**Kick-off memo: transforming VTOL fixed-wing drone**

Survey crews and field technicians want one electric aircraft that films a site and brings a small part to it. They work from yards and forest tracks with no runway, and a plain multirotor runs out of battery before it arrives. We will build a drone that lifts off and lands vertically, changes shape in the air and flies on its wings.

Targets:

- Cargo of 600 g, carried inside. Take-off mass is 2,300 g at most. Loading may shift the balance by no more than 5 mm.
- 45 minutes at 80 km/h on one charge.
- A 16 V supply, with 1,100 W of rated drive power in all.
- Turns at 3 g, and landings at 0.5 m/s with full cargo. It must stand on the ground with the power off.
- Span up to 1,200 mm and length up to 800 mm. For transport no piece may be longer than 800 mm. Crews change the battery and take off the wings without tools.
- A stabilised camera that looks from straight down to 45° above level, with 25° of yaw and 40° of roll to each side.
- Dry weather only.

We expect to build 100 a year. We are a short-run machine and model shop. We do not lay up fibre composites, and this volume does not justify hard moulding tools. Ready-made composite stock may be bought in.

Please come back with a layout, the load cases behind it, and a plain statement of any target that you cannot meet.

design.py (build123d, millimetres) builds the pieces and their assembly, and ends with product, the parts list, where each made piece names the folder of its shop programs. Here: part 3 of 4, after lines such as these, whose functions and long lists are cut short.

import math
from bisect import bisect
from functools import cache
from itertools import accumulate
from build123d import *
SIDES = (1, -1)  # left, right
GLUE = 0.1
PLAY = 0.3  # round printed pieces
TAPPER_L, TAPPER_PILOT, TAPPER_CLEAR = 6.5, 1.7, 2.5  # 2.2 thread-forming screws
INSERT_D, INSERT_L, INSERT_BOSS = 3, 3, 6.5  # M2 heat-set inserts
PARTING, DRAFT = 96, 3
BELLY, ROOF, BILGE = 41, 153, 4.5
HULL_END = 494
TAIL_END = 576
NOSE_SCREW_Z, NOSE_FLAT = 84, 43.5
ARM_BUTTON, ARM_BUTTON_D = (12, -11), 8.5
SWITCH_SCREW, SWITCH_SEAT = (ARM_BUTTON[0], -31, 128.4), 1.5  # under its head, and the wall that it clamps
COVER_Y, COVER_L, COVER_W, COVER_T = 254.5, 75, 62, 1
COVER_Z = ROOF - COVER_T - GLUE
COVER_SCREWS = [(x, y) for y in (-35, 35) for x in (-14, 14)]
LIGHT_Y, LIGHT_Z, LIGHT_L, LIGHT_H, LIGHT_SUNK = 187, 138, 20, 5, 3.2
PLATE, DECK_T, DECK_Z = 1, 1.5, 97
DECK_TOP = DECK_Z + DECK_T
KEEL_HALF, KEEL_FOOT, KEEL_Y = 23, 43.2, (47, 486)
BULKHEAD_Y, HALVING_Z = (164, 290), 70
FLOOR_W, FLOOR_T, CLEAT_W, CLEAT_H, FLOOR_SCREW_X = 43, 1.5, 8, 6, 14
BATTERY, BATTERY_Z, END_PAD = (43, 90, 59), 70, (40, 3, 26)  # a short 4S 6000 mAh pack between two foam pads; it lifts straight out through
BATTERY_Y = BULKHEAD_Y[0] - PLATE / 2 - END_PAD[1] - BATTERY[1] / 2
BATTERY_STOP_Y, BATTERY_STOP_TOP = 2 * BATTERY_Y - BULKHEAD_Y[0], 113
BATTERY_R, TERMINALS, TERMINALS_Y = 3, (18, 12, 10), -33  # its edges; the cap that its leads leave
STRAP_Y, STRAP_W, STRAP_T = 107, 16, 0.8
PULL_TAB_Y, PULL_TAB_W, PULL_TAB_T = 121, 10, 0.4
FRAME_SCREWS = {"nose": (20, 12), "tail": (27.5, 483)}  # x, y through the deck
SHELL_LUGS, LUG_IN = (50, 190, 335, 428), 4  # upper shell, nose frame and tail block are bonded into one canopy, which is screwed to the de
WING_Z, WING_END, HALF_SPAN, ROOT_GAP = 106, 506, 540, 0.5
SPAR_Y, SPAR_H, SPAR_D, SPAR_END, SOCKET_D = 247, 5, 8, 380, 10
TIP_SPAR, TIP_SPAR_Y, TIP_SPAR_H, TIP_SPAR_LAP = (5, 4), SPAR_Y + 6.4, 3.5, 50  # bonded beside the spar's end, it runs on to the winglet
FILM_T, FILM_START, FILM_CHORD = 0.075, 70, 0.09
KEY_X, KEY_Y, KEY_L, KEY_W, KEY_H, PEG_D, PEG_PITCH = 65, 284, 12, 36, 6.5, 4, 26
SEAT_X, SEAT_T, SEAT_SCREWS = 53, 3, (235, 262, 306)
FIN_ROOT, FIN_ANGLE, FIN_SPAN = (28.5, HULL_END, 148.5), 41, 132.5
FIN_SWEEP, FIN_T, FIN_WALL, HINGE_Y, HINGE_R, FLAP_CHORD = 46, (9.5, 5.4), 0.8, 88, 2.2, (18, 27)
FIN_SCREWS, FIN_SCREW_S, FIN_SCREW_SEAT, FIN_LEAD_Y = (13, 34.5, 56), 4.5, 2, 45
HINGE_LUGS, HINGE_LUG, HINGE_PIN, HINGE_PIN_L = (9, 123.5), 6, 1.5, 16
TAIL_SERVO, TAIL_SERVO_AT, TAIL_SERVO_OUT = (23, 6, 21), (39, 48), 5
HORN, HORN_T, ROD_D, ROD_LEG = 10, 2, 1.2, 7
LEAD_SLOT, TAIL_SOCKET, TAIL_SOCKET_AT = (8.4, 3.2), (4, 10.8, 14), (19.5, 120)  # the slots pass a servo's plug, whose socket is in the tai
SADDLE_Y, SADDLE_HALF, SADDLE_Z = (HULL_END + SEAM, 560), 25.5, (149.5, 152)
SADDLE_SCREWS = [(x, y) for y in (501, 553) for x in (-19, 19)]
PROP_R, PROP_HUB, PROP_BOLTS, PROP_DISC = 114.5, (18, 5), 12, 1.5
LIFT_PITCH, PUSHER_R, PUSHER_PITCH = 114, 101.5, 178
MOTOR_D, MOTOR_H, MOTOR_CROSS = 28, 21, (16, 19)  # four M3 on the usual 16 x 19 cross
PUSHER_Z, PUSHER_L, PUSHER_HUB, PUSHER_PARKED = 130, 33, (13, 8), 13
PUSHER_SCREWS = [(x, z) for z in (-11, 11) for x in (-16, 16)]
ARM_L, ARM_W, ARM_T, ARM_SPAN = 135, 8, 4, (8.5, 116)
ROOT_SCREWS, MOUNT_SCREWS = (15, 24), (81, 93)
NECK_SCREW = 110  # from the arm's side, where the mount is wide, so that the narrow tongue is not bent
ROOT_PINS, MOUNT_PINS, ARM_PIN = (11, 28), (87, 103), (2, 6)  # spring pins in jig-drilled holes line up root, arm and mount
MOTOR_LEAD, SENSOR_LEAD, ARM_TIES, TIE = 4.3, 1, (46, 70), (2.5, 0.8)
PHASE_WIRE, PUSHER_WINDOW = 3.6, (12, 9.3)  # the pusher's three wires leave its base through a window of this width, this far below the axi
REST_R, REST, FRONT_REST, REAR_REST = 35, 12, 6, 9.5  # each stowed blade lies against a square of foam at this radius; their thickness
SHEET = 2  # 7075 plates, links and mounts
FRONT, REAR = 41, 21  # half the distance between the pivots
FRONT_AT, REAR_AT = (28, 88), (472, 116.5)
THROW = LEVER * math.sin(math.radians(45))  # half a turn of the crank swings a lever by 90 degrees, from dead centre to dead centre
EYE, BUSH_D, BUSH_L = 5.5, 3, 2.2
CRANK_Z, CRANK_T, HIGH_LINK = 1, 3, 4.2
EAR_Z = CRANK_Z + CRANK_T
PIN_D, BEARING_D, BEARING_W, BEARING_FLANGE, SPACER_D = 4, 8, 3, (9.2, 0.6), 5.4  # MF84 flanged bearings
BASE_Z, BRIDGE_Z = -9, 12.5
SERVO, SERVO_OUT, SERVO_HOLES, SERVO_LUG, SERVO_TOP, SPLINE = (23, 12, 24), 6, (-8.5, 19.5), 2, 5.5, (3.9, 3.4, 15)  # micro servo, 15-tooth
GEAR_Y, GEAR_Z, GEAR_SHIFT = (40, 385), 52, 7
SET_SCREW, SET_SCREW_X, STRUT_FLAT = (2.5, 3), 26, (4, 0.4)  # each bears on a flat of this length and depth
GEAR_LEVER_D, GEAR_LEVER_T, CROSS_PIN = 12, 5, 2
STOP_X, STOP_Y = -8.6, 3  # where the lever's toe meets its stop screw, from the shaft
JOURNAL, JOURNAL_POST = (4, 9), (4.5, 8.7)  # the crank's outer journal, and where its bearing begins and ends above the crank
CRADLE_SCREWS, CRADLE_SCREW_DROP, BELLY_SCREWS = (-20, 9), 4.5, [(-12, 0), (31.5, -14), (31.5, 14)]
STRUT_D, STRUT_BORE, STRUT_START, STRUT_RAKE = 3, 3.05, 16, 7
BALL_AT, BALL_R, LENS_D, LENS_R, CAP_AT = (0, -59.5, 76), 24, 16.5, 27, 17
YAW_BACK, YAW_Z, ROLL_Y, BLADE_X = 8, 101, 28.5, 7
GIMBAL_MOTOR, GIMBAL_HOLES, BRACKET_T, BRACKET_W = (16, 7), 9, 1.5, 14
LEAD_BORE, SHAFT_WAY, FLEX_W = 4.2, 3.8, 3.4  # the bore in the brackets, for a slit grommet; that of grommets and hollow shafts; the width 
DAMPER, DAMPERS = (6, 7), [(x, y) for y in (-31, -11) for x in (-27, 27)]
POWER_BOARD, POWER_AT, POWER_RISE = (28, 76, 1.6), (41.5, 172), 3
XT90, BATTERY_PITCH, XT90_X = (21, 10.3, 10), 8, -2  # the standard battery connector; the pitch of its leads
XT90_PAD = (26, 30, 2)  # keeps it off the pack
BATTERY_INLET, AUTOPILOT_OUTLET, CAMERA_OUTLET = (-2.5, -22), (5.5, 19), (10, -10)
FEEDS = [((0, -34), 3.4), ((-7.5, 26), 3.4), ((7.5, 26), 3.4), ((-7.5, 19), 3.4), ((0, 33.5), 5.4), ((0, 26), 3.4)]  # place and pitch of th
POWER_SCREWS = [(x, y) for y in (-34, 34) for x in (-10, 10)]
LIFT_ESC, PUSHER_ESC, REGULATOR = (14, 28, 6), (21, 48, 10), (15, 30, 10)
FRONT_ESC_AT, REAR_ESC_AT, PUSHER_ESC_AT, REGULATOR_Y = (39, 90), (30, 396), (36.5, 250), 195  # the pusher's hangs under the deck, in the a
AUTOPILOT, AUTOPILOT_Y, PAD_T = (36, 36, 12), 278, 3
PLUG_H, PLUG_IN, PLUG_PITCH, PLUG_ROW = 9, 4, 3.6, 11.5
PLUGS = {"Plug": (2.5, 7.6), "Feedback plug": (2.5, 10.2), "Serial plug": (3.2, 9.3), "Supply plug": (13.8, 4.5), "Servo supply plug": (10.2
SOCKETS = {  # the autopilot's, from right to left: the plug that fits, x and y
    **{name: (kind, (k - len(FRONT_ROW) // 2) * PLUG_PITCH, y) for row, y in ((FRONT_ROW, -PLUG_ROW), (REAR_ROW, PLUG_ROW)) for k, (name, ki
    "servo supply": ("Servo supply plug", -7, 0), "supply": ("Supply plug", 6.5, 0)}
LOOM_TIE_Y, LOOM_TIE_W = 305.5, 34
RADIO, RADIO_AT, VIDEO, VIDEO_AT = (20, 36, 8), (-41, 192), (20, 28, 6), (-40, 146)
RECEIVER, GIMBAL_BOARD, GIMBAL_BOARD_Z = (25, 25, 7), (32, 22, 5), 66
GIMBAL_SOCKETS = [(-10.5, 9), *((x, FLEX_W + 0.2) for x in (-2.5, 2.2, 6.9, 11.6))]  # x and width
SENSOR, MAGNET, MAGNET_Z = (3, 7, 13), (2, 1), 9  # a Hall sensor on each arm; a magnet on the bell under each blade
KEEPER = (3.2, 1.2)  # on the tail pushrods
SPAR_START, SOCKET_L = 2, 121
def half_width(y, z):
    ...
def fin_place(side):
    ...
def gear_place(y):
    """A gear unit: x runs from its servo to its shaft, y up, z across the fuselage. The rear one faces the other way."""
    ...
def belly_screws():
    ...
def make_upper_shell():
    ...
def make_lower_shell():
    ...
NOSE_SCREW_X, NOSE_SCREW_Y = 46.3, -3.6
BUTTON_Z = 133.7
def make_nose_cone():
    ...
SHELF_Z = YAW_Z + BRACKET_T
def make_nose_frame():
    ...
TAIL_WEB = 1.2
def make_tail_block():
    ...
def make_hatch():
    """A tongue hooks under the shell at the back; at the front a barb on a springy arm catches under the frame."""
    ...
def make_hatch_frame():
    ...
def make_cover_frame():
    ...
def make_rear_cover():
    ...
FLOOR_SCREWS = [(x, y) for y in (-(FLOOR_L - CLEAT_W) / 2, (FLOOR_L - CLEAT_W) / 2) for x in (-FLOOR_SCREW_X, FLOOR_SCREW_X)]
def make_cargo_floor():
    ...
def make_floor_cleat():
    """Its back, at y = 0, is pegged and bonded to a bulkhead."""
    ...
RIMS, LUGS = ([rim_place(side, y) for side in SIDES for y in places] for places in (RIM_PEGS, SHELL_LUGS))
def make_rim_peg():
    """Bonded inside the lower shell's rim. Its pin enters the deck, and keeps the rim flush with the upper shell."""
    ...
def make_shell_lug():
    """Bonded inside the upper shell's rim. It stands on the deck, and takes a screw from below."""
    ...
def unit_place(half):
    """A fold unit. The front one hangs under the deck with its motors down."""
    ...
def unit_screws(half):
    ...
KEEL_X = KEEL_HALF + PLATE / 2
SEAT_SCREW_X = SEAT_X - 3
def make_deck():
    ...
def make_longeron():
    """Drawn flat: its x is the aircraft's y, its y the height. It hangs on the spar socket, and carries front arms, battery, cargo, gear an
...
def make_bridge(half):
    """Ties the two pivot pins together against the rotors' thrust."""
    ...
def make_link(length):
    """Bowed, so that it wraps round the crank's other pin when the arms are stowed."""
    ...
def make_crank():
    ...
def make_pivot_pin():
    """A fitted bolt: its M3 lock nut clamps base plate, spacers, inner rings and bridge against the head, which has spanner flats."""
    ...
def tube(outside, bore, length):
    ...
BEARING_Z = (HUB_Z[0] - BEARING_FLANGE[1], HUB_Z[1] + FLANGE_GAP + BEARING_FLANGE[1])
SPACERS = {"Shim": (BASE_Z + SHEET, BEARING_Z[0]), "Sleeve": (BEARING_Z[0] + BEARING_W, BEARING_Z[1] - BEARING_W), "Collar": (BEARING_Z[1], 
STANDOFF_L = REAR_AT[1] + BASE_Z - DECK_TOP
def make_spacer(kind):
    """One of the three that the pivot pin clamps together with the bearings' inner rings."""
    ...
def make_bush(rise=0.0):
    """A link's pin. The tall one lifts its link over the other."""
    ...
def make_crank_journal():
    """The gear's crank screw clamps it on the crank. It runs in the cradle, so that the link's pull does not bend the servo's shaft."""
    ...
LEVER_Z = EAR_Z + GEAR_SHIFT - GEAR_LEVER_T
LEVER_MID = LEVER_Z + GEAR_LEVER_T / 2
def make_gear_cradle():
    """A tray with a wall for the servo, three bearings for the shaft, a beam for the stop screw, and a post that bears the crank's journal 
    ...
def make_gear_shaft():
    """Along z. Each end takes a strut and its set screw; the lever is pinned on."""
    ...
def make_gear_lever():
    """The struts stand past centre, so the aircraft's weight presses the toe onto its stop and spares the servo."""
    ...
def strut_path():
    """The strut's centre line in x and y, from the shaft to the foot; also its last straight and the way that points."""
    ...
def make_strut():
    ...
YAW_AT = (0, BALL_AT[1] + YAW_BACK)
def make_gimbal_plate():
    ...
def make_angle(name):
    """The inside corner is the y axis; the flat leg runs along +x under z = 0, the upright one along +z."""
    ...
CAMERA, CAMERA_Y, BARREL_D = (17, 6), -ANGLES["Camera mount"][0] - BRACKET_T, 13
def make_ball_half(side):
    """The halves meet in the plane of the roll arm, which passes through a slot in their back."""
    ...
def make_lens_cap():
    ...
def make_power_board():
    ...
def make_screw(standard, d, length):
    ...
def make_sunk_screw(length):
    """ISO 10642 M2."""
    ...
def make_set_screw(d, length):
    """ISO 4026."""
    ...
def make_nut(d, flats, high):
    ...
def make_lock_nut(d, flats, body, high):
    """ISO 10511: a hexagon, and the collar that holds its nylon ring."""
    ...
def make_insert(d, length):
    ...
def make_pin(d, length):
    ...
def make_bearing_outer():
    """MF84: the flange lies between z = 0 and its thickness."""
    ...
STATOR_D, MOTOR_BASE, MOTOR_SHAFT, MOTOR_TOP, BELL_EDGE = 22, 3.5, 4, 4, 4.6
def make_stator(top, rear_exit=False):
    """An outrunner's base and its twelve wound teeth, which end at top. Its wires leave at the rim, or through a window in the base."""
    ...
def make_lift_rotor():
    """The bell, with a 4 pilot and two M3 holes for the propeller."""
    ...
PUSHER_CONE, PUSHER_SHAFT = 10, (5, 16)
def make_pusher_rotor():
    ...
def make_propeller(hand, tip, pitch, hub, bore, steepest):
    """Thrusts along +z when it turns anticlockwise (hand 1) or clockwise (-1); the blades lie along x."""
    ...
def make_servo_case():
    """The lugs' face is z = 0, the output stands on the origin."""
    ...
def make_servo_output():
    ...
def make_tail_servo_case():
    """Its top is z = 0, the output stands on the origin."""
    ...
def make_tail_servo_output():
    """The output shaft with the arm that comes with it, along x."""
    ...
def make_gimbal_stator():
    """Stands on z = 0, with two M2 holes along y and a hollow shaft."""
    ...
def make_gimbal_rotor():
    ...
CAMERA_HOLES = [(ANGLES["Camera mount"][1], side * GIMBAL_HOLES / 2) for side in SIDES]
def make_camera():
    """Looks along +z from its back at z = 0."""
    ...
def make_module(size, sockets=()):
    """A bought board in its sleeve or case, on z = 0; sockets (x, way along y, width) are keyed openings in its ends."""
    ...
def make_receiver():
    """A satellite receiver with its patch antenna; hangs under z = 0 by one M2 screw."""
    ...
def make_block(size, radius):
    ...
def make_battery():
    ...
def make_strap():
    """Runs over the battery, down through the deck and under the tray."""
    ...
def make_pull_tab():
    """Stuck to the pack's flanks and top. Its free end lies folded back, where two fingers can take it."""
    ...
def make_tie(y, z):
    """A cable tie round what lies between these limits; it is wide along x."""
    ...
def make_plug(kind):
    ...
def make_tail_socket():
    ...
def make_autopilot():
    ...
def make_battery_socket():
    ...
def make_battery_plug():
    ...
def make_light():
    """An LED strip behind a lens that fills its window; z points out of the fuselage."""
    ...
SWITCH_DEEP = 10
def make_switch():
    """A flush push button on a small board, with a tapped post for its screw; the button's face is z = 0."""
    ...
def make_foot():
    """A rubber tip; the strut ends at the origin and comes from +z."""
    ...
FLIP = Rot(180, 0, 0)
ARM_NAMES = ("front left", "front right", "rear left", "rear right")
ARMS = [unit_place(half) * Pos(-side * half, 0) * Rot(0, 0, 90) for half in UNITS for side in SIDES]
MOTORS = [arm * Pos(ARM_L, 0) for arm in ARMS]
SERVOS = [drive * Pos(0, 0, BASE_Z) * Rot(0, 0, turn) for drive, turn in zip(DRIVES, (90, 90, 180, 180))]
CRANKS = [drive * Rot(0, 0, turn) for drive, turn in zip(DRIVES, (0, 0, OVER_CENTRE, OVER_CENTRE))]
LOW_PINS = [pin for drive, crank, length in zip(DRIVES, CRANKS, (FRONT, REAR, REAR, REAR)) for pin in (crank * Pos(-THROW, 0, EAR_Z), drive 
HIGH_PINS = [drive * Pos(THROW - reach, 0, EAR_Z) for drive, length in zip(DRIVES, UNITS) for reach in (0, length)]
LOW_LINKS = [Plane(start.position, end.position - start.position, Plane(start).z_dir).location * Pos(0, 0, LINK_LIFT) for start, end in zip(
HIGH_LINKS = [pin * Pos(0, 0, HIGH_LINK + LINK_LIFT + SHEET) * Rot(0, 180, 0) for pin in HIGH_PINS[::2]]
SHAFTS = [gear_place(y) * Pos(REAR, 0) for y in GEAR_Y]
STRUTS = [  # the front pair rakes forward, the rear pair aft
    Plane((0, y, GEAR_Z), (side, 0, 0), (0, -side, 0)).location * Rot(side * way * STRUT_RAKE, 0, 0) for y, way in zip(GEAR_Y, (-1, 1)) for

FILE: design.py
CLEATS = [Pos(0, y + way * PLATE / 2, BELLY + FLOOR_T) * Rot(0, 0, 90 - way * 90) for y, way in zip(BULKHEAD_Y, SIDES)]
FLOOR_AT = Pos(0, sum(BULKHEAD_Y) / 2, BELLY)
COVER_AT = Pos(0, COVER_Y, COVER_Z)
BOARD_AT = Pos(*POWER_AT, DECK_TOP + POWER_RISE)
BATTERY_AT = Pos(0, BATTERY_Y, BATTERY_Z)
SOCKET_AT = BATTERY_AT * Plane((XT90_X, BATTERY[1] / 2 - 3, BATTERY[2] + XT90_PAD[2] + XT90[1] / 2), (1, 0, 0), (0, -1, 0)).location  # over the pack, under the hatch
END_PADS = [Pos(0, BATTERY_Y + way * (BATTERY[1] + END_PAD[1]) / 2, top - END_PAD[2]) for way, top in ((-1, BATTERY_STOP_TOP), (1, DECK_Z))]
PLUG_SEATS = {name: Pos(x, AUTOPILOT_Y + y, DECK_TOP + PAD_T + AUTOPILOT[2] - PLUG_IN) for name, (_, x, y) in SOCKETS.items()}
TAIL_SOCKETS = [Pos(side * TAIL_SOCKET_AT[0], HULL_END + TAIL_WEB + TAIL_SOCKET[0] / 2, TAIL_SOCKET_AT[1]) * Rot(0, 0, 90) for side in SIDES]
FRONT_RESTS, REAR_RESTS = (
    [Plane((side * wall, y + way * REST_R, z), (0, 1, 0), (side, 0, 0)).location for side in SIDES for way in SIDES]
    for wall, y, z in ((KEEL_HALF + PLATE, FRONT_AT[0] + ARM_L, FRONT_AT[1] - PROP_Z), (PLATE / 2, REAR_AT[0] - ARM_L, REAR_AT[1] + PROP_Z)))
PUSHER_AT = Plane((0, TAIL_END, PUSHER_Z), (1, 0, 0), (0, 1, 0)).location
PUSHER_SEAT = PUSHER_AT * Pos(0, 0, SHEET + PUSHER_L) * Rot(0, 0, PUSHER_PARKED)
FINS = [fin_place(side) for side in SIDES]

BALL = Pos(*BALL_AT)
PLATE_Z = SHELF_Z + DAMPER[1]
GIMBAL_NAMES = ("yaw", "roll", "pitch")
GIMBAL_STATORS = [  # z runs from each motor's foot to its rotor's face, y through its screws
    Plane((*YAW_AT, PLATE_Z), (0, 1, 0), (0, 0, -1)).location,
    BALL * Plane((0, ROLL_Y + GIMBAL_MOTOR[1], 0), (0, 0, 1), (0, -1, 0)).location,
    BALL * Plane((BLADE_X, 0, 0), (0, 1, 0), (-1, 0, 0)).location]
GIMBAL_ROTORS = [stator * Rot(0, 0, turn) for stator, turn in zip(GIMBAL_STATORS, (0, 90, 0))]
GROMMETS = [*(stator * Pos(0, 0, -BRACKET_T) for stator in GIMBAL_STATORS), *(rotor * Pos(0, 0, GIMBAL_MOTOR[1]) for rotor in GIMBAL_ROTORS)]
CAMERA_AT = BALL * Plane((0, CAMERA_Y, 0), (1, 0, 0), (0, -1, 0)).location


def facing(point, way):
    """A place whose z points the given way."""
    return Plane(point, z_dir=way).location


def on_fin(side, s, y, n, x_dir=(0, 1, 0)):
    """A place on a fin, with z running out along its span."""
    return fin_place(side) * Plane((side * s, y, n), x_dir, (side, 0, 0)).location


def flat(x):
    """A plate that stands along the fuselage, from x toward the left."""
    return Plane.YZ.offset(x).location


def foot_place():
    path, _, way = strut_path()
    return facing(path @ 1, -way)


def seats(kind):
    """The autopilot's sockets for one kind of plug."""
    return [PLUG_SEATS[name] for name in SOCKETS if SOCKETS[name][0] == kind]


def light_place(side):
    return Plane((side * (half_width(LIGHT_Y, LIGHT_Z) - LIGHT_SUNK), LIGHT_Y, LIGHT_Z), (0, 1, 0), (side, 0, 0)).location


def spot(place, *point):
    return [round(v, 4) + 0.0 for v in (place * Pos(*point)).position]


def way_of(place, *way):
    return [round(v, 6) + 0.0 for v in (place * Pos(*(way or (0, 0, 1)))).position - place.position]


def copies(name, *numbers):
    """The names of some copies; each number is one copy's, or a range of them."""
    return [f"{name}-{n}" for number in numbers for n in (number if isinstance(number, range) else [number])]

def share(name, k, count):
    """The k-th set, counted from 0, of a piece that comes in sets of count."""
    return copies(name, range(k * count + 1, (k + 1) * count + 1))


def every(name, count):
    return share(name, 0, count)


# The harness

def lead(d, finish, *route, shift=0.0, tied_to=0.0):
    """A cable along a line of corners, each bent to over three diameters. A name in the route is the body that it rides on from the last corner's end.

    A shift lays it beside that line, starting out along x. If it is tied to a thicker cable, it bends as that does.
    """
    body, corners = "frame", []  # each with the bodies that the cable comes and goes on
    for item in route:
        if isinstance(item, str):
            body = item
            corners[-1:] = [(corner, came, body) for corner, came, _ in corners[-1:]]
        else:
            corners.append((Vector(item), body, body))
    ways = [(b[0] - a[0]).normalized() for a, b in zip(corners, corners[1:])]
    beside = Vector(shift, 0, 0)
    stations = [(corners[0][1], corners[0][0] + beside, ways[0])]
    for (corner, came, goes), before, after in zip(corners[1:], ways, ways[1:]):
        axis, angle = before.cross(after).normalized(), before.get_angle(after)
        setback = max(d, (3.1 * max(d, tied_to) + beside.cross(axis).length) * math.tan(math.radians(angle / 2)))
        stations.append((came, corner - before * setback + beside, before))
        beside = beside.rotate(Axis((0, 0, 0), axis), angle)
        stations.append((goes, corner + after * setback + beside, after))
    stations.append((corners[-1][1], corners[-1][0] + beside, ways[-1]))
    return {"d": d, "finish": finish, "through": [[body, [round(v, 2) for v in at], [round(v, 3) for v in way]] for body, at, way in stations]}


def side_by_side(d, pitch, finishes, *route):
    return [lead(d, finish, *route, shift=((len(finishes) - 1) / 2 - k) * pitch) for k, finish in enumerate(finishes)]


def pair(d, pitch, *route):
    """A plus and a minus lead."""
    return side_by_side(d, pitch, ("red silicone", "black silicone"), *route)


def ribbon(cores, *route):
    """A servo's lead: minus, plus, command and, as the fourth, its position."""
    return side_by_side(0.9, 0.9, ("#4a2c1a plastic", "red plastic", "orange plastic", "white plastic")[:cores], *route)


def harness():
    sleeve, signal, flex = "black rubber", "#c8701c plastic", "#b87a2a plastic"
    lane, low, arch, high = 28.5, DECK_TOP + 0.7, 123, 126.6  # x beside the battery; z of leads on the deck, over their plugs, and of the two supplies, which run between the stowed blades
    esc_z, half, (front_x, front_y), (rear_x, rear_y) = DECK_TOP + LIFT_ESC[2] / 2, LIFT_ESC[1] / 2, FRONT_ESC_AT, REAR_ESC_AT
    (pusher_x, pusher_y), pusher_z, regulator_top, gear_top = PUSHER_ESC_AT, DECK_Z - PUSHER_ESC[2] + 2.3, DECK_TOP + REGULATOR[2], GEAR_Z + THROW + SERVO[1] / 2

    def rising(place, point, z):
        """Straight up from a terminal to the height z."""
        x, y, foot = spot(place, *point)
        return [(x, y, foot), (x, y, z)]

    def plug(name, z):
        return rising(PLUG_SEATS[name], (0, 0, PLUG_H), z)

    def to_deck(name, y, on_to):
        """Out of a plug, at once down to the deck at y, and along it."""
        x = SOCKETS[name][1]
        return [*plug(name, arch), (x, y, arch), (x, y, low), (x, on_to, low)]

    def forward(name):
        """The spar socket keeps these leads on the deck."""
        return to_deck(name, SPAR_Y + 9, SPAR_Y - 11)

    def aft(name, on_to=LOOM_TIE_Y + 4):
        """The loom tie keeps these on it."""
        return to_deck(name, LOOM_TIE_Y - 5.5, on_to)

    def to_lane(name, x, lane_x, z):
        """Past the regulator, and up to a place beside the battery."""
        return [*forward(name), (x, 213, low), (x, 196, low), (lane_x, 166, z)]

    def feed(k, z):
        return rising(BOARD_AT, (*FEEDS[k][0], POWER_BOARD[2]), z)

    def to_rear(side):
        return [(side * 41, 240, low + 0.5), (side * 41, 340, low + 0.5), (side * (rear_x + 2), 370, esc_z), (side * (rear_x + 2), rear_y - half, esc_z)]

    def to_light(side):
        x, y, z = spot(light_place(side), 0, 0, -1.6)
        return [(side * 23, 216, low), (side * 23, 205, low), (side * 23, 205, 131), (side * 50, 205, 131), (side * 50, y, z), (x, y, z)]

    def to_gimbal_controller(x):
        return [(x, -2.5, 115), (x, -2.5, GIMBAL_BOARD_Z + GIMBAL_BOARD[1] / 2 - 2)]

    (wide_x, _), *flex_sockets = GIMBAL_SOCKETS
    _, socket_y, socket_z = spot(SOCKET_AT, 0, 0, 0)
    inlet, above_inlet = rising(BOARD_AT, (*BATTERY_INLET, POWER_BOARD[2]), socket_z)
    phase_z = PUSHER_Z - PUSHER_WINDOW[1] - PHASE_WIRE / 2 - 0.4
    cables = [
        *pair(5, BATTERY_PITCH, (XT90_X, BATTERY_Y + TERMINALS_Y + TERMINALS[1] / 2, socket_z), spot(SOCKET_AT, 0, 0, 3 * XT90[2] - 1)),
        *pair(5, BATTERY_PITCH, (XT90_X, socket_y, socket_z), (XT90_X, 186, socket_z), (inlet[0], 186, socket_z), above_inlet, inlet),
        *pair(2.3, FEEDS[0][1], *feed(0, 112), (POWER_AT[0], 126, 112), (front_x, 111, esc_z), (front_x, front_y + half, esc_z)),
        *pair(2.3, FEEDS[1][1], *feed(1, 112), (34, 215, 112), (-lane - 1, 215, 112), (-lane - 1, 134, 112), (-front_x, 113, esc_z), (-front_x, front_y + half, esc_z)),
        *pair(2.3, FEEDS[2][1], *feed(2, 112), (49, 214, 112), *to_rear(1)),
        *pair(2.3, FEEDS[3][1], *feed(3, 117), (34, 213, 117), (-41, 213, 117), (-41, 225.5, 117), *to_rear(-1)),
        *pair(PHASE_WIRE, FEEDS[4][1], *rising(BOARD_AT, (*FEEDS[4][0], 0), pusher_z), (POWER_AT[0], pusher_y - PUSHER_ESC[1] / 2, pusher_z)),
        *pair(2, FEEDS[5][1], *feed(5, 122.5), (0, REGULATOR_Y - 10, 122.5), (0, REGULATOR_Y - 10, regulator_top)),
        *pair(2, 2.4, *plug("servo supply", high), (-4, REGULATOR_Y + 8, high), (-4, REGULATOR_Y + 8, regulator_top)),
        lead(2.6, sleeve, *plug("supply", high), (SOCKETS["supply"][1], 218, high), *rising(BOARD_AT, (*AUTOPILOT_OUTLET, POWER_BOARD[2]), high)[::-1]),
        *side_by_side(PHASE_WIRE, PHASE_WIRE + 0.1, ["black silicone"] * 3, (pusher_x, pusher_y + PUSHER_ESC[1] / 2, pusher_z), (pusher_x, 279, pusher_z), (pusher_x, 295, 79), (pusher_x, 308, 79), (0, 346, 79),
                      (0, 466, 79), (0, 494, 92), (0, 540, phase_z), (0, TAIL_END + SHEET + MOTOR_BASE, phase_z))]

    for k, name in enumerate(ARM_NAMES):  # each arm's motor and parking sensor: tied along the arm, round the pivot's collar, and in a half turn to the controller
        side, beside, tie = SIDES[k % 2], (ARM_W + MOTOR_LEAD) / 2, ARM_TIES[0] - 4

        def on_arm(*points):
            return [f"{name} arm", *(spot(ARMS[k], x, side * y, z) for x, y, z in points), "frame"]

        def on_frame(*points):
            return [(side * x, y, z) for x, y, z in points]

        motor = on_arm((ARM_L - 12, beside, MOTOR_LEAD / 2), (tie, beside, MOTOR_LEAD / 2), (16, beside, 10.5), (-14, 5.3, 10.5))
        sensor = on_arm((ARM_SPAN[1] + 0.2, 3, ARM_T + SENSOR_LEAD / 2), (tie, 3, ARM_T + SENSOR_LEAD / 2), (16, 5.3, 13.3), (-16.8, 5.3, 13.3))
        if k < 2:
            motor += on_frame((36.5, 14, 106), (front_x, 45, 106), (front_x, 62, esc_z), (front_x, front_y - half, esc_z))
            sensor += on_frame((36.5, 11.2, 109), (35, 45, 109), (35, 62, esc_z), (35, front_y - half, esc_z))
        else:
            motor += on_frame((19.5, 486, esc_z - 0.7), (19.5, 440, esc_z - 0.7), (rear_x, 422, esc_z), (rear_x, rear_y + half, esc_z))
            sensor += on_frame((16.5, 488.8, low), (16.5, 440, low), (25, 420, esc_z), (25, rear_y + half, esc_z))
        cables += [lead(MOTOR_LEAD, sleeve, *motor), lead(SENSOR_LEAD, sleeve, *sensor, tied_to=MOTOR_LEAD)]

    radio_z, receiver_z = DECK_TOP + RADIO[2] / 2, COVER_Z - RECEIVER[2] + 1.2
    cables += [  # the autopilot's front row of plugs, from right to left
        lead(1.4, signal, *forward("radio"), (RADIO_AT[0], 220, radio_z), (RADIO_AT[0], RADIO_AT[1] + RADIO[1] / 2 - 2, radio_z)),
        lead(1.2, signal, *forward("right light"), *to_light(-1)),
        lead(1.2, signal, *to_lane("front right rotor", -20, -lane - 5, 107.5), (-lane - 5, 134, 116), (-44, 112, esc_z), (-44, front_y + half, esc_z)),
        *ribbon(4, *to_lane("front fold", -15.5, -lane, 119), (-lane, 44, 119), (-12, 44, 119), (-12, 44, 103.5), (-SERVO[1] / 2, 44, 103.5)),
        lead(1.4, signal, *to_lane("gimbal", -11, -lane, 123), (-lane, 30, 123), (wide_x - 3, 12, 115), *to_gimbal_controller(wide_x - 3)),
        *ribbon(4, *to_lane("front gear", 11.5, lane, 119), (lane, 63, 119), (12, 63, 119), (12, 63, gear_top)),
        lead(1.2, signal, *to_lane("switch", 16, lane, 123), (lane, 62, 123), (ARM_BUTTON[0], 40, 123), (ARM_BUTTON[0], 14, 118), (*ARM_BUTTON, 118), (*ARM_BUTTON, BUTTON_Z - SWITCH_DEEP)),
        lead(1.2, signal, *to_lane("front left rotor", 19.5, lane + 1.5, 114), (lane + 1.5, 134, 114), (34, 112, esc_z), (34, front_y + half, esc_z)),
        lead(1.2, signal, *forward("left light"), *to_light(1)),
        # its rear row
        *ribbon(4, *aft("rear gear", 352), (SOCKETS["rear gear"][1], 352, gear_top)),
        *ribbon(4, *aft("rear fold", REAR_AT[0] - THROW + SERVO_OUT - SERVO[0])),
        lead(1.4, signal, *plug("receiver", receiver_z), (0, COVER_Y + RECEIVER[1] / 2, receiver_z)),
        lead(1.2, signal, *aft("pusher", 311), (pusher_x, 311, low + 0.6), (pusher_x, 311, pusher_z + 2.8), (pusher_x, pusher_y + PUSHER_ESC[1] / 2, pusher_z + 2.8))]

    for side, hand, socket in zip(SIDES, ("left", "right"), TAIL_SOCKETS):
        x, y, z = spot(socket, 0, 0, 0)
        cables += [
            lead(1.2, signal, *aft(f"rear {hand} rotor"), (side * 25, 370, esc_z), (side * 25, rear_y - half, esc_z)),
            *ribbon(3, *aft(f"{hand} tail"), (side * 8.3, 430, low), (side * 8.3, y, low), (side * 8.3, y, 106), (x, y, z - 5), (x, y, z)),
            *ribbon(3, *rising(socket, (0, 0, TAIL_SOCKET[2] - PLUG_IN + PLUG_H), 142.5), *(spot(fin_place(side), side * s, FIN_LEAD_Y, 0) for s in (-12, TAIL_SERVO_AT[0] - TAIL_SERVO[2])))]

    outlet = [rising(BOARD_AT, (CAMERA_OUTLET[0], CAMERA_OUTLET[1] + y, POWER_BOARD[2]), z) for y, z in ((-2, 111), (2, 128))]
    video_z, (_, ball_y, ball_z), over = DECK_TOP + VIDEO[2] / 2, BALL_AT, PLATE_Z + 5
    cables += [
        lead(1.4, sleeve, *outlet[0], (lane - 1, 160, 111), (lane - 1, 30, 111), (wide_x + 3, 10, 115), *to_gimbal_controller(wide_x + 3)),
        lead(1.4, sleeve, *outlet[1], (VIDEO_AT[0], 168, 128), (VIDEO_AT[0], 168, video_z), (VIDEO_AT[0], VIDEO_AT[1] + VIDEO[1] / 2, video_z)),
        lead(1.2, sleeve, (VIDEO_AT[0], VIDEO_AT[1] - VIDEO[1] / 2 + 2, video_z), (VIDEO_AT[0], 126, video_z), (-45, 112, 113), (-45, 70, 113), (-40, 50, 114), (wide_x, 12, 118), *to_gimbal_controller(wide_x))]

    def down_the_yaw_shaft(k, beside):
        """A flexible circuit from the gimbal's controller through the yaw motor and back along the yaw arm."""
        x = flex_sockets[k][0]
        return [to_gimbal_controller(x)[1], (x, -2.5, over), (beside, -30, over), (beside, YAW_AT[1], over), (beside, YAW_AT[1], YAW_Z - 0.9), "yaw"]

    def through_the_roll_shaft(beside):
        back = ball_y + ROLL_Y + GIMBAL_MOTOR[1] + 5
        return [(9, -33, YAW_Z - 0.9), (9, back, 93), (beside, back, ball_z + beside), "roll", (beside, ball_y + BALL_R + 1.3, ball_z + beside), (BLADE_X - 0.35, ball_y + BALL_R + 1.3, ball_z + beside)]

    yaw_x = flex_sockets[0][0]
    return cables + [
        lead(1, signal, to_gimbal_controller(yaw_x)[1], (yaw_x, -2.5, PLATE_Z - 2), (yaw_x, YAW_AT[1] + GIMBAL_MOTOR[0] / 2 - 0.4, PLATE_Z - 2)),
        lead(0.4, flex, *down_the_yaw_shaft(1, -0.6), (-0.6, -27, YAW_Z - 0.9), (-0.6, -26, ball_z + GIMBAL_MOTOR[0] / 2)),
        lead(0.4, flex, *down_the_yaw_shaft(2, 0), *through_the_roll_shaft(-0.4), (BLADE_X - 0.35, ball_y + GIMBAL_MOTOR[0] / 2, ball_z - 0.4)),
        lead(0.4, flex, *down_the_yaw_shaft(3, 0.6), *through_the_roll_shaft(0.4), *(spot(BALL, *point) for point in ((BLADE_X - 0.35, 17, 0.4), (BLADE_X - 0.35, 13, 9), (12.5, 9, 9), (12.5, 0, 0))),
             "pitch", spot(BALL, -5.5, 0, 0), spot(BALL, -5.5, CAMERA_Y, 0))]


if __name__ == "__main__":
    m2x4, m2x5, m2x10 = (make_screw("ISO7045", 2, length) for length in (4, 5, 10))
    m25x6, m25x8, m25x10, m25x16 = (make_screw("ISO7380", 2.5, length) for length in (6, 8, 10, 16))
    m3x5, m3x10 = (make_screw("ISO7380", 3, length) for length in (5, 10))
    tapper = make_screw("TAPPING", 2.2, TAPPER_L)
    insert, large_insert, set_screw, sunk_screw = make_insert(2, INSERT_L), make_insert(2.5, 4), make_set_screw(*SET_SCREW), make_sunk_screw(6)
    longeron, cleat, rim_peg, lug, film, key, pushrod = make_longeron(), make_floor_cleat(), make_rim_peg(), make_shell_lug(), make_wing_film(), make_wing_key(), make_pushrod()
    left_root, right_root, arm, mount, disc = make_left_root(), make_right_root(), make_arm(), make_motor_mount(), make_prop_disc()
    pin, standoff, crank, bush, tall_bush = make_pivot_pin(), make_nut(2.5, 4.5, STANDOFF_L), make_crank(), make_bush(), make_bush(HIGH_LINK)
    shim, sleeve, collar = (make_spacer(kind) for kind in SPACERS)
    long_link, short_link = make_link(FRONT), make_link(REAR)
    cradle, journal, shaft, lever, strut, foot = make_gear_cradle(), make_crank_journal(), make_gear_shaft(), make_gear_lever(), make_strut(), make_foot()
    outer_ring, inner_ring, pivot_nut = make_bearing_outer(), tube(SPACER_D, PIN_D, BEARING_W), make_lock_nut(3, 5.5, 2.4, 4)
    stator, rotor, sensor = make_stator(MOTOR_H - MOTOR_TOP - 0.5), make_lift_rotor(), make_block(SENSOR, 0.5)
    magnet, cross_pin, arm_pin = make_pin(*MAGNET), tube(CROSS_PIN + 0.04, 1.2, GEAR_LEVER_D), tube(ARM_PIN[0] + 0.04, 1.2, ARM_PIN[1])
    arm_tie = make_tie((-ARM_W / 2, ARM_W / 2 + MOTOR_LEAD), (0, ARM_T + SENSOR_LEAD))
    end_pad, front_rest, rear_rest = make_block(END_PAD, 1), make_block((REST, REST, FRONT_REST), 1), make_block((REST, REST, REAR_REST), 1)
    ccw_propeller, cw_propeller = (make_propeller(hand, PROP_R, LIFT_PITCH, PROP_HUB, MOTOR_SHAFT, 22) for hand in SIDES)
    servo, servo_output, tail_servo, tail_servo_arm = make_servo_case(), make_servo_output(), make_tail_servo_case(), make_tail_servo_output()
    gimbal_stator, gimbal_rotor, damper = make_gimbal_stator(), make_gimbal_rotor(), tube(DAMPER[0], 2, DAMPER[1])
    grommet = tube(LEAD_BORE - GLUE / 2, SHAFT_WAY - 0.2, BRACKET_T)
    spar, hinge_pin, keeper = tube(SPAR_D - GLUE, 6, SPAR_END - SPAR_START), make_pin(HINGE_PIN, HINGE_PIN_L), tube(KEEPER[0], ROD_D + 0.05, KEEPER[1])
    tip_spar, tail_socket = tube(*TIP_SPAR, WING_END - TIP_SPAR_START), make_tail_socket()
    lift_controller, light, plugs = make_module(LIFT_ESC), make_light(), {kind: make_plug(kind) for kind in PLUGS}
    board_spacer, m25_nut = tube(5, 2.7, POWER_RISE), make_nut(2.5, 5, 2)
    wing_at, bearing_seats = Pos(0, 0, WING_Z), (Pos(0, 0, BEARING_Z[0]), Pos(0, 0, BEARING_Z[1]) * FLIP)
    gimbal_holes = [Pos(0, side * GIMBAL_HOLES / 2) for side in SIDES]
    down, up = (0, 0, -1), (0, 0, 1)

    assembly = Compound(children=[
        *[flat(side * KEEL_X - PLATE / 2) * longeron for side in SIDES],  # Longeron
        Pos(0, 0, BATTERY_Z - PLATE) * make_battery_tray(),  # Battery tray-1
        Plane.XZ.offset(-BATTERY_STOP_Y - PLATE / 2).location * make_battery_stop(),  # Battery stop-1
        Plane.XZ.offset(-BULKHEAD_Y[0] - PLATE / 2).location * make_front_bulkhead(),  # Front bulkhead-1
        Plane.XZ.offset(-BULKHEAD_Y[1] - PLATE / 2).location * make_rear_bulkhead(),  # Rear bulkhead-1
        Pos(0, 0, DECK_Z) * make_deck(),  # Deck-1
        flat(-PLATE / 2) * make_spine(),  # Spine-1
        Location() * make_left_wing_seat(),  # Left wing seat-1
        Location() * make_right_wing_seat(),  # Right wing seat-1
        *[facing((side * SEAT_SCREW_X, y, DECK_Z), down) * tapper for side in SIDES for y in SEAT_SCREWS],  # Seat screw
        facing((-SOCKET_L / 2, SPAR_Y, WING_Z + SPAR_H), (1, 0, 0)) * tube(SOCKET_D, SPAR_D, SOCKET_L),  # Spar socket-1
        Location() * make_nose_frame(),  # Nose frame-1
        Location() * make_tail_block(),  # Tail block-1
        *[facing((side * x, y, DECK_Z), down) * tapper for x, y in FRAME_SCREWS.values() for side in SIDES],  # Frame screw
        Location() * make_upper_shell(),  # Upper shell-1
        *[place * lug for place in LUGS],  # Shell lug
        *[place * facing((-LUG_IN, 0, DECK_Z - PARTING), down) * tapper for place in LUGS],  # Lug screw
        Location() * make_lower_shell(),  # Lower shell-1
        *[place * rim_peg for place in RIMS],  # Rim peg
        *[facing((x, y, BELLY), down) * tapper for x, y in belly_screws()],  # Belly screw
        Location() * make_hatch_frame(),  # Hatch frame-1
        Location() * make_hatch(),  # Hatch-1
        Location() * make_cover_frame(),  # Cover frame-1
        *[COVER_AT * Pos(x, y) * insert for x, y in COVER_SCREWS],  # Cover insert
        COVER_AT * make_rear_cover(),  # Rear cover-1
        *[COVER_AT * Pos(x, y, COVER_T) * m2x4 for x, y in [*COVER_SCREWS, (0, 0)]],  # Cover screw
        *[place * cleat for place in CLEATS],  # Floor cleat
        *[FLOOR_AT * Pos(x, y, FLOOR_T) * FLIP * insert for x, y in FLOOR_SCREWS],  # Floor insert
        FLOOR_AT * make_cargo_floor(),  # Cargo floor-1
        *[FLOOR_AT * Pos(x, y) * FLIP * m2x4 for x, y in FLOOR_SCREWS],  # Floor screw
        Location() * make_nose_cone(),  # Nose cone-1
        *[facing((side * NOSE_FLAT, NOSE_SCREW_Y, NOSE_SCREW_Z), (side, 0, 0)) * insert for side in SIDES],  # Nose insert
        *[facing((side * NOSE_SCREW_X, NOSE_SCREW_Y, NOSE_SCREW_Z), (side, 0, 0)) * sunk_screw for side in SIDES],  # Nose screw

        wing_at * make_left_wing(),  # Left wing-1
        wing_at * make_right_wing(),  # Right wing-1
        wing_at * make_left_winglet(),  # Left winglet-1
        wing_at * make_right_winglet(),  # Right winglet-1
        *[facing((side * SPAR_START, SPAR_Y, WING_Z + SPAR_H), (side, 0, 0)) * spar for side in SIDES],  # Spar
        *[facing((side * TIP_SPAR_START, TIP_SPAR_Y, WING_Z + TIP_SPAR_H), (side, 0, 0)) * tip_spar for side in SIDES],  # Tip spar
        *[wing_at * place * film for place in (Pos(0, 0, -FILM_T), Rot(0, 180, 0))],  # Wing film
        *[Pos(side * KEY_X, KEY_Y, WING_Z) * Rot(0, 0, 90 - side * 90) * key for side in SIDES],  # Wing key

        Location() * make_tail_saddle(),  # Tail saddle-1
        *[Pos(x, y, SADDLE_Z[0]) * insert for x, y in SADDLE_SCREWS],  # Saddle insert
        *[Pos(x, y, SADDLE_Z[1] - 1) * m2x4 for x, y in SADDLE_SCREWS],  # Saddle screw
        FINS[0] * make_left_fin(),  # Left fin-1
        FINS[1] * make_right_fin(),  # Right fin-1
        *[fin_place(side) * Pos(side * FIN_SCREW_S, y, FIN_SCREW_SEAT) * tapper for side in SIDES for y in FIN_SCREWS],  # Fin screw
        FINS[0] * Pos(0, HINGE_Y) * make_left_flap(),  # Left flap-1
        FINS[1] * Pos(0, HINGE_Y) * make_right_flap(),  # Right flap-1
        *[on_fin(side, s, HINGE_Y, 0) * hinge_pin for side in SIDES for s in (0.5, FIN_SPAN - HINGE_PIN_L - 0.5)],  # Hinge pin
        *[on_fin(side, *TAIL_SERVO_AT, 0, (0, -1, 0)) * tail_servo for side in SIDES],  # Tail servo
        *[on_fin(side, *TAIL_SERVO_AT, 0, up) * tail_servo_arm for side in SIDES],  # Tail servo arm
        *[fin_place(side) * Pos(side * (HORN_S + ROD_OFF), TAIL_SERVO_AT[1], HORN) * Rot(0, 90 - side * 90, 0) * pushrod for side in SIDES],  # Pushrod
        *[on_fin(side, HORN_S - HORN_T / 2 - PLAY - KEEPER[1], y, HORN) * keeper for side in SIDES for y in (TAIL_SERVO_AT[1], HINGE_Y)],  # Keeper

        *[PUSHER_AT * Pos(x, y) * large_insert for x, y in PUSHER_SCREWS],  # Pusher insert
        PUSHER_AT * make_pusher_plate(),  # Pusher plate-1
        *[PUSHER_AT * Pos(x, y, SHEET) * m25x6 for x, y in PUSHER_SCREWS],  # Pusher plate screw
        PUSHER_AT * Pos(0, 0, SHEET) * make_stator(PUSHER_L - PUSHER_CONE - 0.5, rear_exit=True),  # Pusher stator-1
        PUSHER_AT * Pos(0, 0, SHEET) * make_pusher_rotor(),  # Pusher rotor-1
        *[PUSHER_AT * Pos(x, y) * FLIP * m3x5 for x, y in motor_bolts()],  # Pusher motor screw
        PUSHER_SEAT * Pos(0, 0, PUSHER_HUB[1] / 2) * make_propeller(1, PUSHER_R, PUSHER_PITCH, PUSHER_HUB, PUSHER_SHAFT[0], 30),  # Pusher propeller-1
        PUSHER_SEAT * Pos(0, 0, PUSHER_HUB[1]) * tube(10, 5.3, 1),  # Propeller washer-1
        PUSHER_SEAT * Pos(0, 0, PUSHER_HUB[1] + 1) * make_lock_nut(5, 8, 4.7, 6.2),  # Propeller nut-1

        unit_place(FRONT) * Pos(0, 0, BASE_Z) * make_base_plate(FRONT),  # Front base plate-1
        unit_place(REAR) * Pos(0, 0, BASE_Z) * make_base_plate(REAR),  # Rear base plate-1
        unit_place(FRONT) * Pos(0, 0, BRIDGE_Z) * make_bridge(FRONT),  # Front bridge-1
        unit_place(REAR) * Pos(0, 0, BRIDGE_Z) * make_bridge(REAR),  # Rear bridge-1
        *[unit_place(FRONT) * Pos(x, y, BASE_Z + SHEET) * m25x6 for x, y in unit_screws(FRONT)],  # Front unit screw
        *[unit_place(FRONT) * Pos(x, y, BASE_Z - DECK_T) * FLIP * m25_nut for x, y in unit_screws(FRONT)],  # Deck nut
        *[unit_place(REAR) * Pos(x, y, BASE_Z - STANDOFF_L) * standoff for x, y in unit_screws(REAR)],  # Standoff
        *[unit_place(REAR) * Pos(x, y, BASE_Z + SHEET) * m25x6 for x, y in unit_screws(REAR)],  # Standoff screw
        *[unit_place(REAR) * Pos(x, y, BASE_Z - STANDOFF_L - DECK_T) * FLIP * m25x6 for x, y in unit_screws(REAR)],  # Rear unit screw
        *[place * Pos(0, 0, BASE_Z) * pin for place in ARMS],  # Pivot pin
        *[place * Pos(0, 0, SPACERS["Shim"][0]) * shim for place in ARMS],  # Shim
        *[place * Pos(0, 0, SPACERS["Sleeve"][0]) * sleeve for place in ARMS],  # Sleeve
        *[place * Pos(0, 0, SPACERS["Collar"][0]) * collar for place in ARMS],  # Collar
        *[place * Pos(0, 0, BRIDGE_Z + SHEET) * pivot_nut for place in ARMS],  # Pivot nut
        *[place * seat * outer_ring for place in ARMS for seat in bearing_seats],  # Bearing outer ring
        *[place * seat * inner_ring for place in ARMS for seat in bearing_seats],  # Bearing inner ring
        *[place * left_root for place in ARMS[::2]],  # Left root
        *[place * right_root for place in ARMS[1::2]],  # Right root
        *[place * arm for place in ARMS],  # Arm
        *[place * Pos(x, 0, ARM_T) * m25x8 for place in ARMS for x in ROOT_SCREWS],  # Root screw
        *[place * Pos(0, 0, -SHEET) * mount for place in MOTORS],  # Motor mount

        *[place * Pos(x, 0, -SHEET) * FLIP * m25x6 for place in ARMS for x in MOUNT_SCREWS],  # Mount screw
        *[place * Pos(NECK_SCREW, 0, ARM_T) * m25x6 for place in ARMS],  # Neck screw
        *[place * Pos(x, 0, z) * arm_pin for place in ARMS for pins, z in ((ROOT_PINS, -ARM_PIN[1] / 2), (MOUNT_PINS, -SHEET)) for x in pins],  # Arm pin
        *[place * Pos(x, 0) * Rot(0, 0, 90 - side * 90) * arm_tie for place, side in zip(ARMS, SIDES * 2) for x in ARM_TIES],  # Arm tie
        *[place * stator for place in MOTORS],  # Lift stator
        *[place * rotor for place in MOTORS],  # Lift rotor
        *[place * Pos(x, y, -SHEET) * FLIP * m3x5 for place in MOTORS for x, y in motor_bolts()],  # Motor screw
        *[place * Pos(ARM_SPAN[1] + 0.2 + SENSOR[0] / 2, 0) * sensor for place in ARMS],  # Parking sensor
        *[place * facing((side * MOTOR_D / 2, 0, MAGNET_Z), (side, 0, 0)) * magnet for place in MOTORS for side in SIDES],  # Parking magnet
        *[MOTORS[k] * Pos(0, 0, PROP_Z) * cw_propeller for k in (0, 3)],  # Clockwise propeller
        *[MOTORS[k] * Pos(0, 0, PROP_Z) * ccw_propeller for k in (1, 2)],  # Anticlockwise propeller
        *[place * Pos(0, 0, MOTOR_H + PROP_HUB[1]) * disc for place in MOTORS],  # Prop disc
        *[place * Pos(0, side * PROP_BOLTS / 2, MOTOR_H + PROP_HUB[1] + PROP_DISC) * m3x10 for place in MOTORS for side in SIDES],  # Prop screw
        *[place * front_rest for place in FRONT_RESTS],  # Front blade rest
        *[place * rear_rest for place in REAR_RESTS],  # Rear blade rest

        *[place * servo for place in SERVOS],  # Servo
        *[place * Pos(0, 0, BASE_Z) * servo_output for place in CRANKS],  # Servo output
        *[place * Pos(x, 0, -SERVO_LUG) * FLIP * m2x4 for place in SERVOS[:2] for x in SERVO_HOLES],  # Fold servo screw
        *[place * Pos(x, 0, -SERVO_LUG) * FLIP * tapper for place in SERVOS[2:] for x in SERVO_HOLES],  # Gear servo screw
        *[place * Pos(0, 0, CRANK_Z) * crank for place in CRANKS],  # Crank
        *[place * Pos(0, 0, EAR_Z) * m25x6 for place in CRANKS[:2]],  # Crank screw
        *[place * Pos(0, 0, EAR_Z) * journal for place in CRANKS[2:]],  # Crank journal
        *[place * Pos(0, 0, EAR_Z + JOURNAL[1]) * m25x16 for place in CRANKS[2:]],  # Journal screw
        *[place * long_link for place in (LOW_LINKS[0], HIGH_LINKS[0])],  # Long link
        *[place * short_link for place in (LOW_LINKS[1], HIGH_LINKS[1], *LOW_LINKS[2:])],  # Short link
        *[place * bush for place in LOW_PINS],  # Bush
        *[place * Pos(0, 0, BUSH_L) * m2x5 for place in LOW_PINS],  # Bush screw
        *[place * tall_bush for place in HIGH_PINS],  # Tall bush
        *[place * Pos(0, 0, HIGH_LINK + BUSH_L) * m2x10 for place in HIGH_PINS],  # Tall bush screw

        *[gear_place(y) * cradle for y in GEAR_Y],  # Gear cradle
        *[gear_place(y) * facing((x, -CRADLE_SCREW_DROP, side * (KEEL_HALF + PLATE)), (0, 0, side)) * tapper for y in GEAR_Y for side in SIDES for x in CRADLE_SCREWS],  # Cradle screw
        *[place * shaft for place in SHAFTS],  # Gear shaft
        *[place * Pos(0, 0, LEVER_Z) * lever for place in SHAFTS],  # Gear lever
        *[place * facing((-GEAR_LEVER_D / 2, 0, LEVER_MID), (1, 0, 0)) * cross_pin for place in SHAFTS],  # Lever pin
        *[place * facing((STOP_X, STOP_Y - TAPPER_L, LEVER_MID), (0, -1, 0)) * tapper for place in SHAFTS],  # Stop screw
        *[place * strut for place in STRUTS],  # Strut
        *[place * facing((SET_SCREW_X, STRUT_FLAT[1] - STRUT_D / 2 - SET_SCREW[1], 0), (0, -1, 0)) * set_screw for place in STRUTS],  # Strut set screw
        *[place * foot_place() * foot for place in STRUTS],  # Foot

        *[Pos(x, y, SHELF_Z) * damper for x, y in DAMPERS],  # Damper
        *[Pos(x, y) * place * m2x4 for place in (Pos(0, 0, PLATE_Z + BRACKET_T), Pos(0, 0, SHELF_Z - 2) * FLIP) for x, y in DAMPERS],  # Damper screw
        Pos(0, 0, PLATE_Z) * make_gimbal_plate(),  # Gimbal plate-1
        *[place * gimbal_stator for place in GIMBAL_STATORS],  # Gimbal stator
        *[place * gimbal_rotor for place in GIMBAL_ROTORS],  # Gimbal rotor
        *[place * hole * Pos(0, 0, -BRACKET_T) * FLIP * m2x4 for place in GIMBAL_STATORS for hole in gimbal_holes],  # Stator screw
        *[place * hole * Pos(0, 0, GIMBAL_MOTOR[1] + BRACKET_T) * m2x4 for place in GIMBAL_ROTORS for hole in gimbal_holes],  # Rotor screw
        Plane((0, BALL_AT[1] + ROLL_Y + GIMBAL_MOTOR[1], YAW_Z), (0, -1, 0), down).location * make_angle("Yaw arm"),  # Yaw arm-1
        BALL * Plane((BLADE_X, ROLL_Y - BRACKET_T, 0), (0, -1, 0), (-1, 0, 0)).location * make_angle("Roll arm"),  # Roll arm-1
        BALL * Plane((0, CAMERA_Y + BRACKET_T, 0), (0, 1, 0), (1, 0, 0)).location * make_angle("Camera mount"),  # Camera mount-1
        *[place * grommet for place in GROMMETS],  # Grommet
        CAMERA_AT * make_camera(),  # Camera-1
        *[CAMERA_AT * Pos(x, y, -BRACKET_T) * FLIP * m2x4 for x, y in CAMERA_HOLES],  # Camera screw
        BALL * make_ball_half(1),  # Left ball half-1
        BALL * make_ball_half(-1),  # Right ball half-1
        BALL * make_lens_cap(),  # Lens cap-1

        BATTERY_AT * make_battery(),  # Battery-1
        BATTERY_AT * Pos(0, (BATTERY[1] - XT90_PAD[1]) / 2, BATTERY[2]) * make_block(XT90_PAD, 0.3),  # Connector pad-1
        Pos(0, PULL_TAB_Y, BATTERY_Z) * make_pull_tab(),  # Pull tab-1
        *[place * end_pad for place in END_PADS],  # End pad
        Pos(0, STRAP_Y) * make_strap(),  # Battery strap-1
        BOARD_AT * make_power_board(),  # Power board-1
        *[BOARD_AT * Pos(x, y, -POWER_RISE) * board_spacer for x, y in POWER_SCREWS],  # Board spacer
        *[BOARD_AT * Pos(x, y, -POWER_RISE - DECK_T) * FLIP * m25x10 for x, y in POWER_SCREWS],  # Board screw
        *[BOARD_AT * Pos(x, y, POWER_BOARD[2]) * m25_nut for x, y in POWER_SCREWS],  # Board nut
        SOCKET_AT * make_battery_socket(),  # Battery socket-1
        SOCKET_AT * Pos(0, 0, 2 * XT90[2] - 1) * make_battery_plug(),  # Battery plug-1
        *[Pos(side * x, y, DECK_TOP) * lift_controller for x, y in (FRONT_ESC_AT, REAR_ESC_AT) for side in SIDES],  # Lift controller
        Pos(*PUSHER_ESC_AT, DECK_Z - PUSHER_ESC[2]) * make_module(PUSHER_ESC),  # Pusher controller-1
        Pos(0, REGULATOR_Y, DECK_TOP) * make_module(REGULATOR),  # Servo regulator-1
        Pos(0, AUTOPILOT_Y, DECK_TOP) * make_block((AUTOPILOT[0] - 4, AUTOPILOT[1] - 4, PAD_T), 0.3),  # Autopilot pad-1
        Pos(0, AUTOPILOT_Y, DECK_TOP + PAD_T) * make_autopilot(),  # Autopilot-1
        *[place * plugs["Plug"] for place in (*seats("Plug"), *(socket * Pos(0, 0, TAIL_SOCKET[2] - PLUG_IN) for socket in TAIL_SOCKETS))],  # Plug
        *[place * plugs["Feedback plug"] for place in seats("Feedback plug")],  # Feedback plug
        *[place * plugs["Serial plug"] for place in seats("Serial plug")],  # Serial plug
        PLUG_SEATS["supply"] * plugs["Supply plug"],  # Supply plug-1
        PLUG_SEATS["servo supply"] * plugs["Servo supply plug"],  # Servo supply plug-1
        *[place * tail_socket for place in TAIL_SOCKETS],  # Tail socket
        Pos(0, LOOM_TIE_Y, DECK_Z) * Rot(0, 0, 90) * make_tie((-LOOM_TIE_W / 2, LOOM_TIE_W / 2), (0, DECK_T + 1.4)),  # Loom tie-1
        Pos(*RADIO_AT, DECK_TOP) * make_module(RADIO, [(0, 1, 8)]),  # Radio-1
        Pos(*VIDEO_AT, DECK_TOP) * make_module(VIDEO, [(0, -1, 8)]),  # Video transmitter-1
        COVER_AT * make_receiver(),  # Satellite receiver-1
        Plane((0, 0, GIMBAL_BOARD_Z), (1, 0, 0), (0, -1, 0)).location * make_module(GIMBAL_BOARD, [(x, 1, width) for x, width in GIMBAL_SOCKETS]),  # Gimbal controller-1
        Pos(*ARM_BUTTON, BUTTON_Z) * make_switch(),  # Arming switch-1
        Pos(SWITCH_SCREW) * m2x4,  # Switch screw-1
        light_place(1) * light,  # Red light-1
        light_place(-1) * light,  # Green light-1
    ])

    def made(folder, material, finish):
        return {"folder": folder, "material": material, "finish": finish}

    def unit(name, grams, material, finish, threads=()):
        return {"bought": name, "grams": grams, "material": material, "finish": finish, **({"threads": list(threads)} if threads else {})}

    def tapped(d, pitch, places, start, end):
        return [{"male": False, "d": d, "pitch": pitch, "from": [x, y, start], "to": [x, y, end]} for x, y in places]

    def standard(name, finish, *pieces):
        return {piece: {"bought": name, "finish": finish} for piece in pieces}

    def folders(material, finish, *names):
        return {name: made(name.lower().replace(" ", "_"), material, finish) for name in names}

    def hinge(name, on, place, limits=None, moves=None, **more):
        return {"name": name, "type": "hinge", "on": on, "moves": moves or name, "at": spot(place, 0, 0, 0), "axis": way_of(place), **({"range": list(limits)} if limits else {}), **more}

    def loop(first, second, place):
        return {"between": [first, second], "at": spot(place, 0, 0, 0), "axis": way_of(place)}

    def put(names, way=None, travel=20, place=None, **more):
        """A step of assembly; way is given in the frame of place."""
        names = [names] if isinstance(names, str) else names
        return {"put": names, **({"from": way_of(place or Location(), *way), "travel": travel} if way else {}), **more}

    def group(name, *steps):
        return {"group": name, "steps": list(steps)}

    CARBON, BLACK, BRIGHT, STEEL = "#2a2b2d paint", "#1b1b1c plastic", "aluminium", "blackened steel"
    ALLOY = "aluminium 7075-T6"
    LIFT_MOTOR, PUSHER_MOTOR = "brushless outrunner motor 2212, 1200 rpm/V, 0.09 ohm, 16 V 150 W, 22 A peak", "brushless outrunner motor 2216, 1300 rpm/V, 16 V 500 W, 48 A peak"
    MICRO_SERVO = "digital metal-gear micro servo 23 x 12 x 24 with position feedback wire, two ball bearings, 200 degrees, 5 V 2.5 W, 0.4 N m and 1.4 A at stall"
    WING_SERVO = "digital metal-gear wing servo 23 x 6 x 21, 5 V 1.5 W, 0.2 N m and 0.7 A at stall"
    GIMBAL_DRIVE, BEARING = "brushless gimbal motor 16 x 7, hollow shaft, 12 slots 14 poles, 16 V 2 W", "flanged ball bearing MF84ZZ 4 x 8 x 3"
    HANDS = ("Left", "Right")
    ROOTS = ("Left root-1", "Right root-1", "Left root-2", "Right root-2")
    PROPELLERS = ("Clockwise propeller-1", "Anticlockwise propeller-1", "Anticlockwise propeller-2", "Clockwise propeller-2")
    LINKS = ("Long link-2", "Long link-1", "Short link-2", "Short link-1", "Short link-3", "Short link-4")  # to the four arms, then the gear
    ROCKERS = (*(f"{name} arm" for name in ARM_NAMES), "front legs", "rear legs")
    LINK_DRIVES = (0, 0, 1, 1, 2, 3)
    LINK_PINS = [(HIGH_PINS, "Tall bush", 0), (LOW_PINS, "Bush", 0), (HIGH_PINS, "Tall bush", 2), *((LOW_PINS, "Bush", k) for k in (2, 4, 6))]
    PIN_PIECES = [[[f"{name}-{k + end}", f"{name} screw-{k + end}"] for end in (1, 2)] for _, name, k in LINK_PINS]  # at the crank, at the lever
    AUTOPILOT_PLUGS = [name for kind in PLUGS for name in every(kind, len(seats(kind)))]
    TAIL_PLUGS = copies("Plug", len(seats("Plug")) + 1, len(seats("Plug")) + 2)
    gimbal_places = [(0, side * GIMBAL_HOLES / 2) for side in SIDES]

    pieces = {
        **folders("ABS", CARBON, "Upper shell", "Lower shell"),
        **folders("ABS", "#1f2021 plastic", "Rear cover"),
        **folders("PA12", CARBON, "Hatch", "Tail block"),
        **folders("PA12", BLACK, "Nose cone", "Nose frame", "Hatch frame", "Cover frame", "Floor cleat", "Rim peg", "Shell lug", "Left wing seat", "Right wing seat", "Wing key", "Left winglet", "Right winglet",
                  "Tail saddle", "Left fin", "Right fin", "Left flap", "Right flap", "Gear cradle", "Left ball half", "Right ball half", "Lens cap"),
        **folders("phenolic laminate", BLACK, "Deck", "Longeron", "Front bulkhead", "Rear bulkhead", "Battery tray", "Battery stop", "Spine", "Cargo floor"),
        **folders("foam", "#1b1b1c paint", "Left wing", "Right wing"),
        **folders("PET", BLACK, "Wing film"),
        **folders(ALLOY, BRIGHT, "Pusher plate", "Motor mount", "Prop disc", "Front base plate", "Rear base plate", "Front bridge", "Rear bridge",
                  "Crank", "Long link", "Short link", "Shim", "Sleeve", "Collar", "Gear shaft", "Gear lever"),
        **folders(ALLOY, "black anodised aluminium", "Arm", "Left root", "Right root"),
        **folders("aluminium 5052-H32", "black anodised aluminium", "Gimbal plate", "Yaw arm", "Roll arm", "Camera mount"),
        **folders("stainless steel 303", "stainless steel", "Pivot pin", "Bush", "Tall bush", "Crank journal"),
        **folders("stainless spring steel 301", "stainless steel", "Strut"),
        **folders("stainless steel 304", "stainless steel", "Pushrod"),
        **folders("FR4", "green plastic", "Power board"),
        **standard("ISO7045 M2x4", "stainless steel", "Cover screw", "Switch screw", "Rotor screw"),
        **standard("ISO7045 M2x4", STEEL, "Floor screw", "Saddle screw", "Fold servo screw", "Damper screw", "Stator screw", "Camera screw"),
        **standard("ISO7045 M2x5", STEEL, "Bush screw"),
        **standard("ISO7045 M2x10", STEEL, "Tall bush screw"),
        **standard("ISO10642 M2x6", STEEL, "Nose screw"),
        **standard("ISO7380 M2.5x6", STEEL, "Pusher plate screw", "Front unit screw", "Rear unit screw", "Standoff screw", "Neck screw", "Crank screw"),
        **standard("ISO7380 M2.5x6", "stainless steel", "Mount screw"),
        **standard("ISO7380 M2.5x8", STEEL, "Root screw"),
        **standard("ISO7380 M2.5x10", STEEL, "Board screw"),
        **standard("ISO7380 M2.5x16", STEEL, "Journal screw"),
        **standard("ISO7380 M3x5", "stainless steel", "Motor screw", "Pusher motor screw"),
        **standard("ISO7380 M3x10", STEEL, "Prop screw"),
        **standard("TAPPING 2.2x6.5", STEEL, "Seat screw", "Frame screw", "Lug screw", "Belly screw", "Cradle screw", "Gear servo screw", "Stop screw", "Fin screw"),
        **standard("ISO4026 M2.5x3", STEEL, "Strut set screw"),
        **standard("INSERT M2x3", "brass", "Cover insert", "Floor insert", "Nose insert", "Saddle insert"),
        **standard("INSERT M2.5x4", "brass", "Pusher insert"),
        **standard("ISO4032 M2.5", "zinc steel", "Board nut", "Deck nut"),
        **standard("ISO10511 M3", "zinc steel", "Pivot nut"),
        **standard("ISO7040 M5", "zinc steel", "Propeller nut"),
        **standard("ISO7089 M5", "zinc steel", "Propeller washer"),
        **standard("ISO2338 1.5x16", "steel", "Hinge pin"),
        **standard("MAGNET 2x1", "steel", "Parking magnet"),
        "Lever pin": unit("spring pin ISO 8752 2 x 12", 0.2, "spring steel", STEEL),
        "Arm pin": unit("spring pin ISO 8752 2 x 6", 0.1, "spring steel", STEEL),
        "Standoff": unit("hexagon standoff M2.5 x 9, 4.5 across flats, tapped through", 0.3, "aluminium", BRIGHT, tapped(2.5, 0.45, [(0, 0)], 0, STANDOFF_L)),
        "Spar": unit("roll-wrapped carbon tube 7.9 x 6 x 378, ground to slide in an 8 bore", 12.5, "carbon fibre", BLACK),
        "Tip spar": unit("pultruded carbon tube 5 x 4 x 176", 1.9, "carbon fibre", BLACK),
        "Spar socket": unit("roll-wrapped carbon tube 10 x 8 x 121", 5.2, "carbon fibre", BLACK),
        "Bearing outer ring": unit(BEARING, 0.4, "bearing steel 100Cr6", "steel"),
